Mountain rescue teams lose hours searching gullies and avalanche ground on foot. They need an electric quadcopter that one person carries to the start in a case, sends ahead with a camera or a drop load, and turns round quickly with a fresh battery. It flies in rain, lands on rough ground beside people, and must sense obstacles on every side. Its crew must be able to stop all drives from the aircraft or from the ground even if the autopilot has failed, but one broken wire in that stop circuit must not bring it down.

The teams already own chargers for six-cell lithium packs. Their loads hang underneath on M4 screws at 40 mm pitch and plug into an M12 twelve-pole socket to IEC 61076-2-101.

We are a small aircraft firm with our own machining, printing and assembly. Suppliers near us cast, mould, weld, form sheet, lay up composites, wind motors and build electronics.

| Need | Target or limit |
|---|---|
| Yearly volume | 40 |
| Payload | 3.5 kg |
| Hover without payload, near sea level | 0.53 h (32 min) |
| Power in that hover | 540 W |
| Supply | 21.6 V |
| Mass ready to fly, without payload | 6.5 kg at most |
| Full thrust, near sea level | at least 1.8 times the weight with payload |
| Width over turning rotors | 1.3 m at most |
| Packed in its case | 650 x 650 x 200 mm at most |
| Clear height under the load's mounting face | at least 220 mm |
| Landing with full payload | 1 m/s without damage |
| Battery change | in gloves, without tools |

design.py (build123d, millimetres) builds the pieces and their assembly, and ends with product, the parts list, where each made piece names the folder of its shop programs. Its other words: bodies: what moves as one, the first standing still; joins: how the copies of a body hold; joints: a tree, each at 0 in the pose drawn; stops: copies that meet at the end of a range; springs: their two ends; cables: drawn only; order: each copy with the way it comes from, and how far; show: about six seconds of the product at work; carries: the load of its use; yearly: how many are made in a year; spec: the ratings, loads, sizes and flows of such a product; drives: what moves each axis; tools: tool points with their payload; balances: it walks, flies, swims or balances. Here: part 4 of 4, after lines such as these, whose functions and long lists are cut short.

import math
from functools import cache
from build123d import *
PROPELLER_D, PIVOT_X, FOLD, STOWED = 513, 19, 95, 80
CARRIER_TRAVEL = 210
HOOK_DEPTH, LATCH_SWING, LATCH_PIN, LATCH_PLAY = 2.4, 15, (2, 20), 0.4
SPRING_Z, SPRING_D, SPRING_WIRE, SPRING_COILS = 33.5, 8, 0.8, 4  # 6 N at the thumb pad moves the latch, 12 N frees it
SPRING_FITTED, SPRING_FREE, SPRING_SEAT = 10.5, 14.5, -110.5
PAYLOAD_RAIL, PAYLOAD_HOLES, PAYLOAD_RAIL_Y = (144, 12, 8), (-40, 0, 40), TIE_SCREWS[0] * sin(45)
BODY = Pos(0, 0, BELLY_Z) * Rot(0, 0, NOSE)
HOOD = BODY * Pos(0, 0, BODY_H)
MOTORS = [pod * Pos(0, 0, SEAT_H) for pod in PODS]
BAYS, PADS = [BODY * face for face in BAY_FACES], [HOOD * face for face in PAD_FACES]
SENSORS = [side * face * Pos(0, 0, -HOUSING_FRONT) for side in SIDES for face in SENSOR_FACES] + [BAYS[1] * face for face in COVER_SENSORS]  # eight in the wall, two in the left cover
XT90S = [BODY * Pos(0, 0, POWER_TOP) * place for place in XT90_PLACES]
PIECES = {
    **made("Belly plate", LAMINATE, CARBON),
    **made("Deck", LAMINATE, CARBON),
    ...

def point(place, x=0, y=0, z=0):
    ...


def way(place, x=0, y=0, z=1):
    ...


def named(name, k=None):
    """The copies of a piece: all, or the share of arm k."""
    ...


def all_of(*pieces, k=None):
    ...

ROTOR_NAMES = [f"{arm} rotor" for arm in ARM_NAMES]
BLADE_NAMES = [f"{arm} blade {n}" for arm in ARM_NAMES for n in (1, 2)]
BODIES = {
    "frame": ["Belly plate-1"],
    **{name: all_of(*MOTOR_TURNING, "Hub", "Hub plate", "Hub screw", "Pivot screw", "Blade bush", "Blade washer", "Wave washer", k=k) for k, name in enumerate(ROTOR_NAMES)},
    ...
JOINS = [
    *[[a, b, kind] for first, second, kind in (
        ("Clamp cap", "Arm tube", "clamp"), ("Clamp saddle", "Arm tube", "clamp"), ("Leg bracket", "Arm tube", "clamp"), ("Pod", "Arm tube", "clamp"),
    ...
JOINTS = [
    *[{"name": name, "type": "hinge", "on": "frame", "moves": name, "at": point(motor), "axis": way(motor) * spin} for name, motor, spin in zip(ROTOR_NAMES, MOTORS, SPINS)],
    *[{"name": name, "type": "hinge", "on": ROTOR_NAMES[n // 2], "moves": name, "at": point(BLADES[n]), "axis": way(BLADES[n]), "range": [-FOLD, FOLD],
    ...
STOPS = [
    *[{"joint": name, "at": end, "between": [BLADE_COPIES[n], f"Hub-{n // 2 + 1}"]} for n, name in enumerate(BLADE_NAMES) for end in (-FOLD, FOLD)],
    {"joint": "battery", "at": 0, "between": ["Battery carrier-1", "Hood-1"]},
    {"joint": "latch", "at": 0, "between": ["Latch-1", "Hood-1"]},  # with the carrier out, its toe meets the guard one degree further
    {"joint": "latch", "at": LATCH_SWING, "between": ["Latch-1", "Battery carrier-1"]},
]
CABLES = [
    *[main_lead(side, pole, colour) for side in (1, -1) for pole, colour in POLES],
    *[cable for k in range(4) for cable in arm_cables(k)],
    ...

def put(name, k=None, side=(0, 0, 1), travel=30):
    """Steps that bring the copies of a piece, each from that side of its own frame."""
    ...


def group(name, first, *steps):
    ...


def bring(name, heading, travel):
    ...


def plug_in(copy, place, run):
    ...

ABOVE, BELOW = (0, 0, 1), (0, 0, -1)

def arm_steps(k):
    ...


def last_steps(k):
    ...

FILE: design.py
ORDER = [
    {"put": ["Belly plate-1"]},
    *put("Clamp saddle"), *put("Saddle screw"), *put("Payload rail", side=BELOW), *put("Payload rail screw"), *put("Standoff"), *put("Belly screw"),
    *put("Radio"), *put("Cut-off receiver"), *put("Radio screw"), *put("Antenna"), *put("Cut-off antenna"), *put("Antenna nut"), *put("Payload socket"), *put("Payload socket nut"),
    group("power board", ["Power board-1"], put("Motor socket"), put("Main socket")),
    *put("Board liner"), *put("Low spacer"), *bring("@power board", ABOVE, 60), *put("Board screw"), *put("Board nut"), *put("High spacer"), *put("Tray", travel=50), *put("Tray screw"), *put("Tray nut"),
    *put("Damper"), *put("Autopilot", travel=50),
    *bring("Gasket-1", ABOVE, 60),
    group("wall", ["Wall-1"], put("Wall insert"), put("Arm seal", side=BELOW, travel=15), put("Sensor gasket", side=BELOW, travel=45)[:8], put("Range sensor", side=BELOW, travel=45)[:8], put("Sensor screw")[:8]), *bring("@wall", ABOVE, 70),
    *[step for k in range(4) for step in arm_steps(k)],
    group("hood", ["Hood-1"], put("Hood insert"), put("Green lens"), put("White lens"), put("Red lens"), put("Light board", side=(0, -1, 0)),
          put("Puck bracket", side=(0, 1, 0)), put("Strobe bracket", side=(0, -1, 0)), put("Bracket screw"),
          [{"put": all_of(*unit), "from": ABOVE, "travel": 30} for unit in (("Satellite puck", "Puck light"), ("Strobe", "Strobe lens"))], put("Puck screw"), put("Strobe screw")),
    group("deck", ["Deck-1"], put("Deck grommet"), put("Twin grommet"), put("Socket gasket", side=BELOW), put("Battery socket", side=BELOW, travel=40), put("Socket screw"),
          put("Battery rail"), bring("@hood", ABOVE, 40), put("Hood screw")),
    *bring("Gasket-2", ABOVE, 20), *[plug_in(copy, place, 12) for copy, place in zip(named("Main plug"), XT90S)],  # with the deck held above the body
    *bring("@deck", ABOVE, 40), *put("Deck screw"), *put("Deck washer"), *put("Tie screw"),
    *put("Bay gasket"),
    group("nose", ["Nose cover-1"], put("Camera gasket"), put("Camera"), put("Camera screw")), *bring("@nose", way(BAYS[0]), 30),
    group("button", ["Right cover-1"], put("Arming button"), put("Button nut")), *bring("@button", way(BAYS[2]), 30),
    group("lookout", ["Left cover-1"],
          *[[{"put": [f"{name}-{n + 1}"], "path": [way(SENSORS[n], 0, 0, -5), way(BAYS[1], 0, 0, -60)]} for n in (8, 9)] for name in ("Sensor gasket", "Range sensor")],
          put("Sensor screw")[8:]), *bring("@lookout", way(BAYS[1]), 30),
    *put("Cover screw"),
    *[step for k in range(4) for step in last_steps(k)],
    group("carrier", ["Battery carrier-1"], put("Pack pad"), put("Battery pack", travel=50)), *bring("@carrier", way(HOOD, -1, 0, 0), CARRIER_TRAVEL),
    *put("Latch spring"), *put("Latch", travel=40), *put("Latch pin", travel=45),  # fitted on the bench; the hook rides up its ramp as the carrier slides home
]

product = {
    "name": "Search and rescue quadcopter",
    "yearly": 40,
    "pieces": PIECES,
    "bodies": BODIES,
    "joins": JOINS,
    "joints": JOINTS,
    "stops": STOPS,
    "springs": [{"copy": "Latch spring-1", "from": ["battery", point(HOOD, SPRING_SEAT, 0, SPRING_Z)], "to": ["latch", point(HOOD, SPRING_SEAT - SPRING_FITTED, 0, SPRING_Z)]}],
    "drives": [{"joint": name, "by": [f"Motor stator-{k + 1}", f"Motor ring-{k + 1}"], "rated": 0.66, "peak": 1.22, "speed": 5400 * 6, "brake": False} for k, name in enumerate(ROTOR_NAMES)],
    "tools": [{"on": "Payload rail-1", "at": point(BODY, 0, 0, -PAYLOAD_RAIL[2]), "payload_kg": 3.5}],
    "balances": True,
    "carries": [{"on": named("Payload rail"), "newtons": 35}],
    "cables": CABLES,
    "order": ORDER,
    "show": [
        {"move": {"latch": LATCH_SWING, **dict(zip(BLADE_NAMES, (STOWED, -STOWED) * 4))}, "seconds": 0.7},
        {"move": {"battery": 130}, "seconds": 0.7},
        {"move": {"battery": 0}, "seconds": 0.7},
        {"move": {"latch": 0, **{name: 0 for name in BLADE_NAMES}}, "seconds": 0.7},
        {"light": True, "seconds": 0.4},
        {"move": {name: 2160 for name in ROTOR_NAMES}, "seconds": 3.3, "steady": True},  # they hover at 2,850 rpm, at 3,600 with full payload, and give 46 N at 5,100
    ],
    "spec": {"grams": 5950, "volts": 21.6, "watts": 540, "run_hours": 0.53,
             "loads": [{"on": "Motor seat-1", "newtons": 46, "way": way(MOTORS[0]), "at": point(MOTORS[0])}]},
}
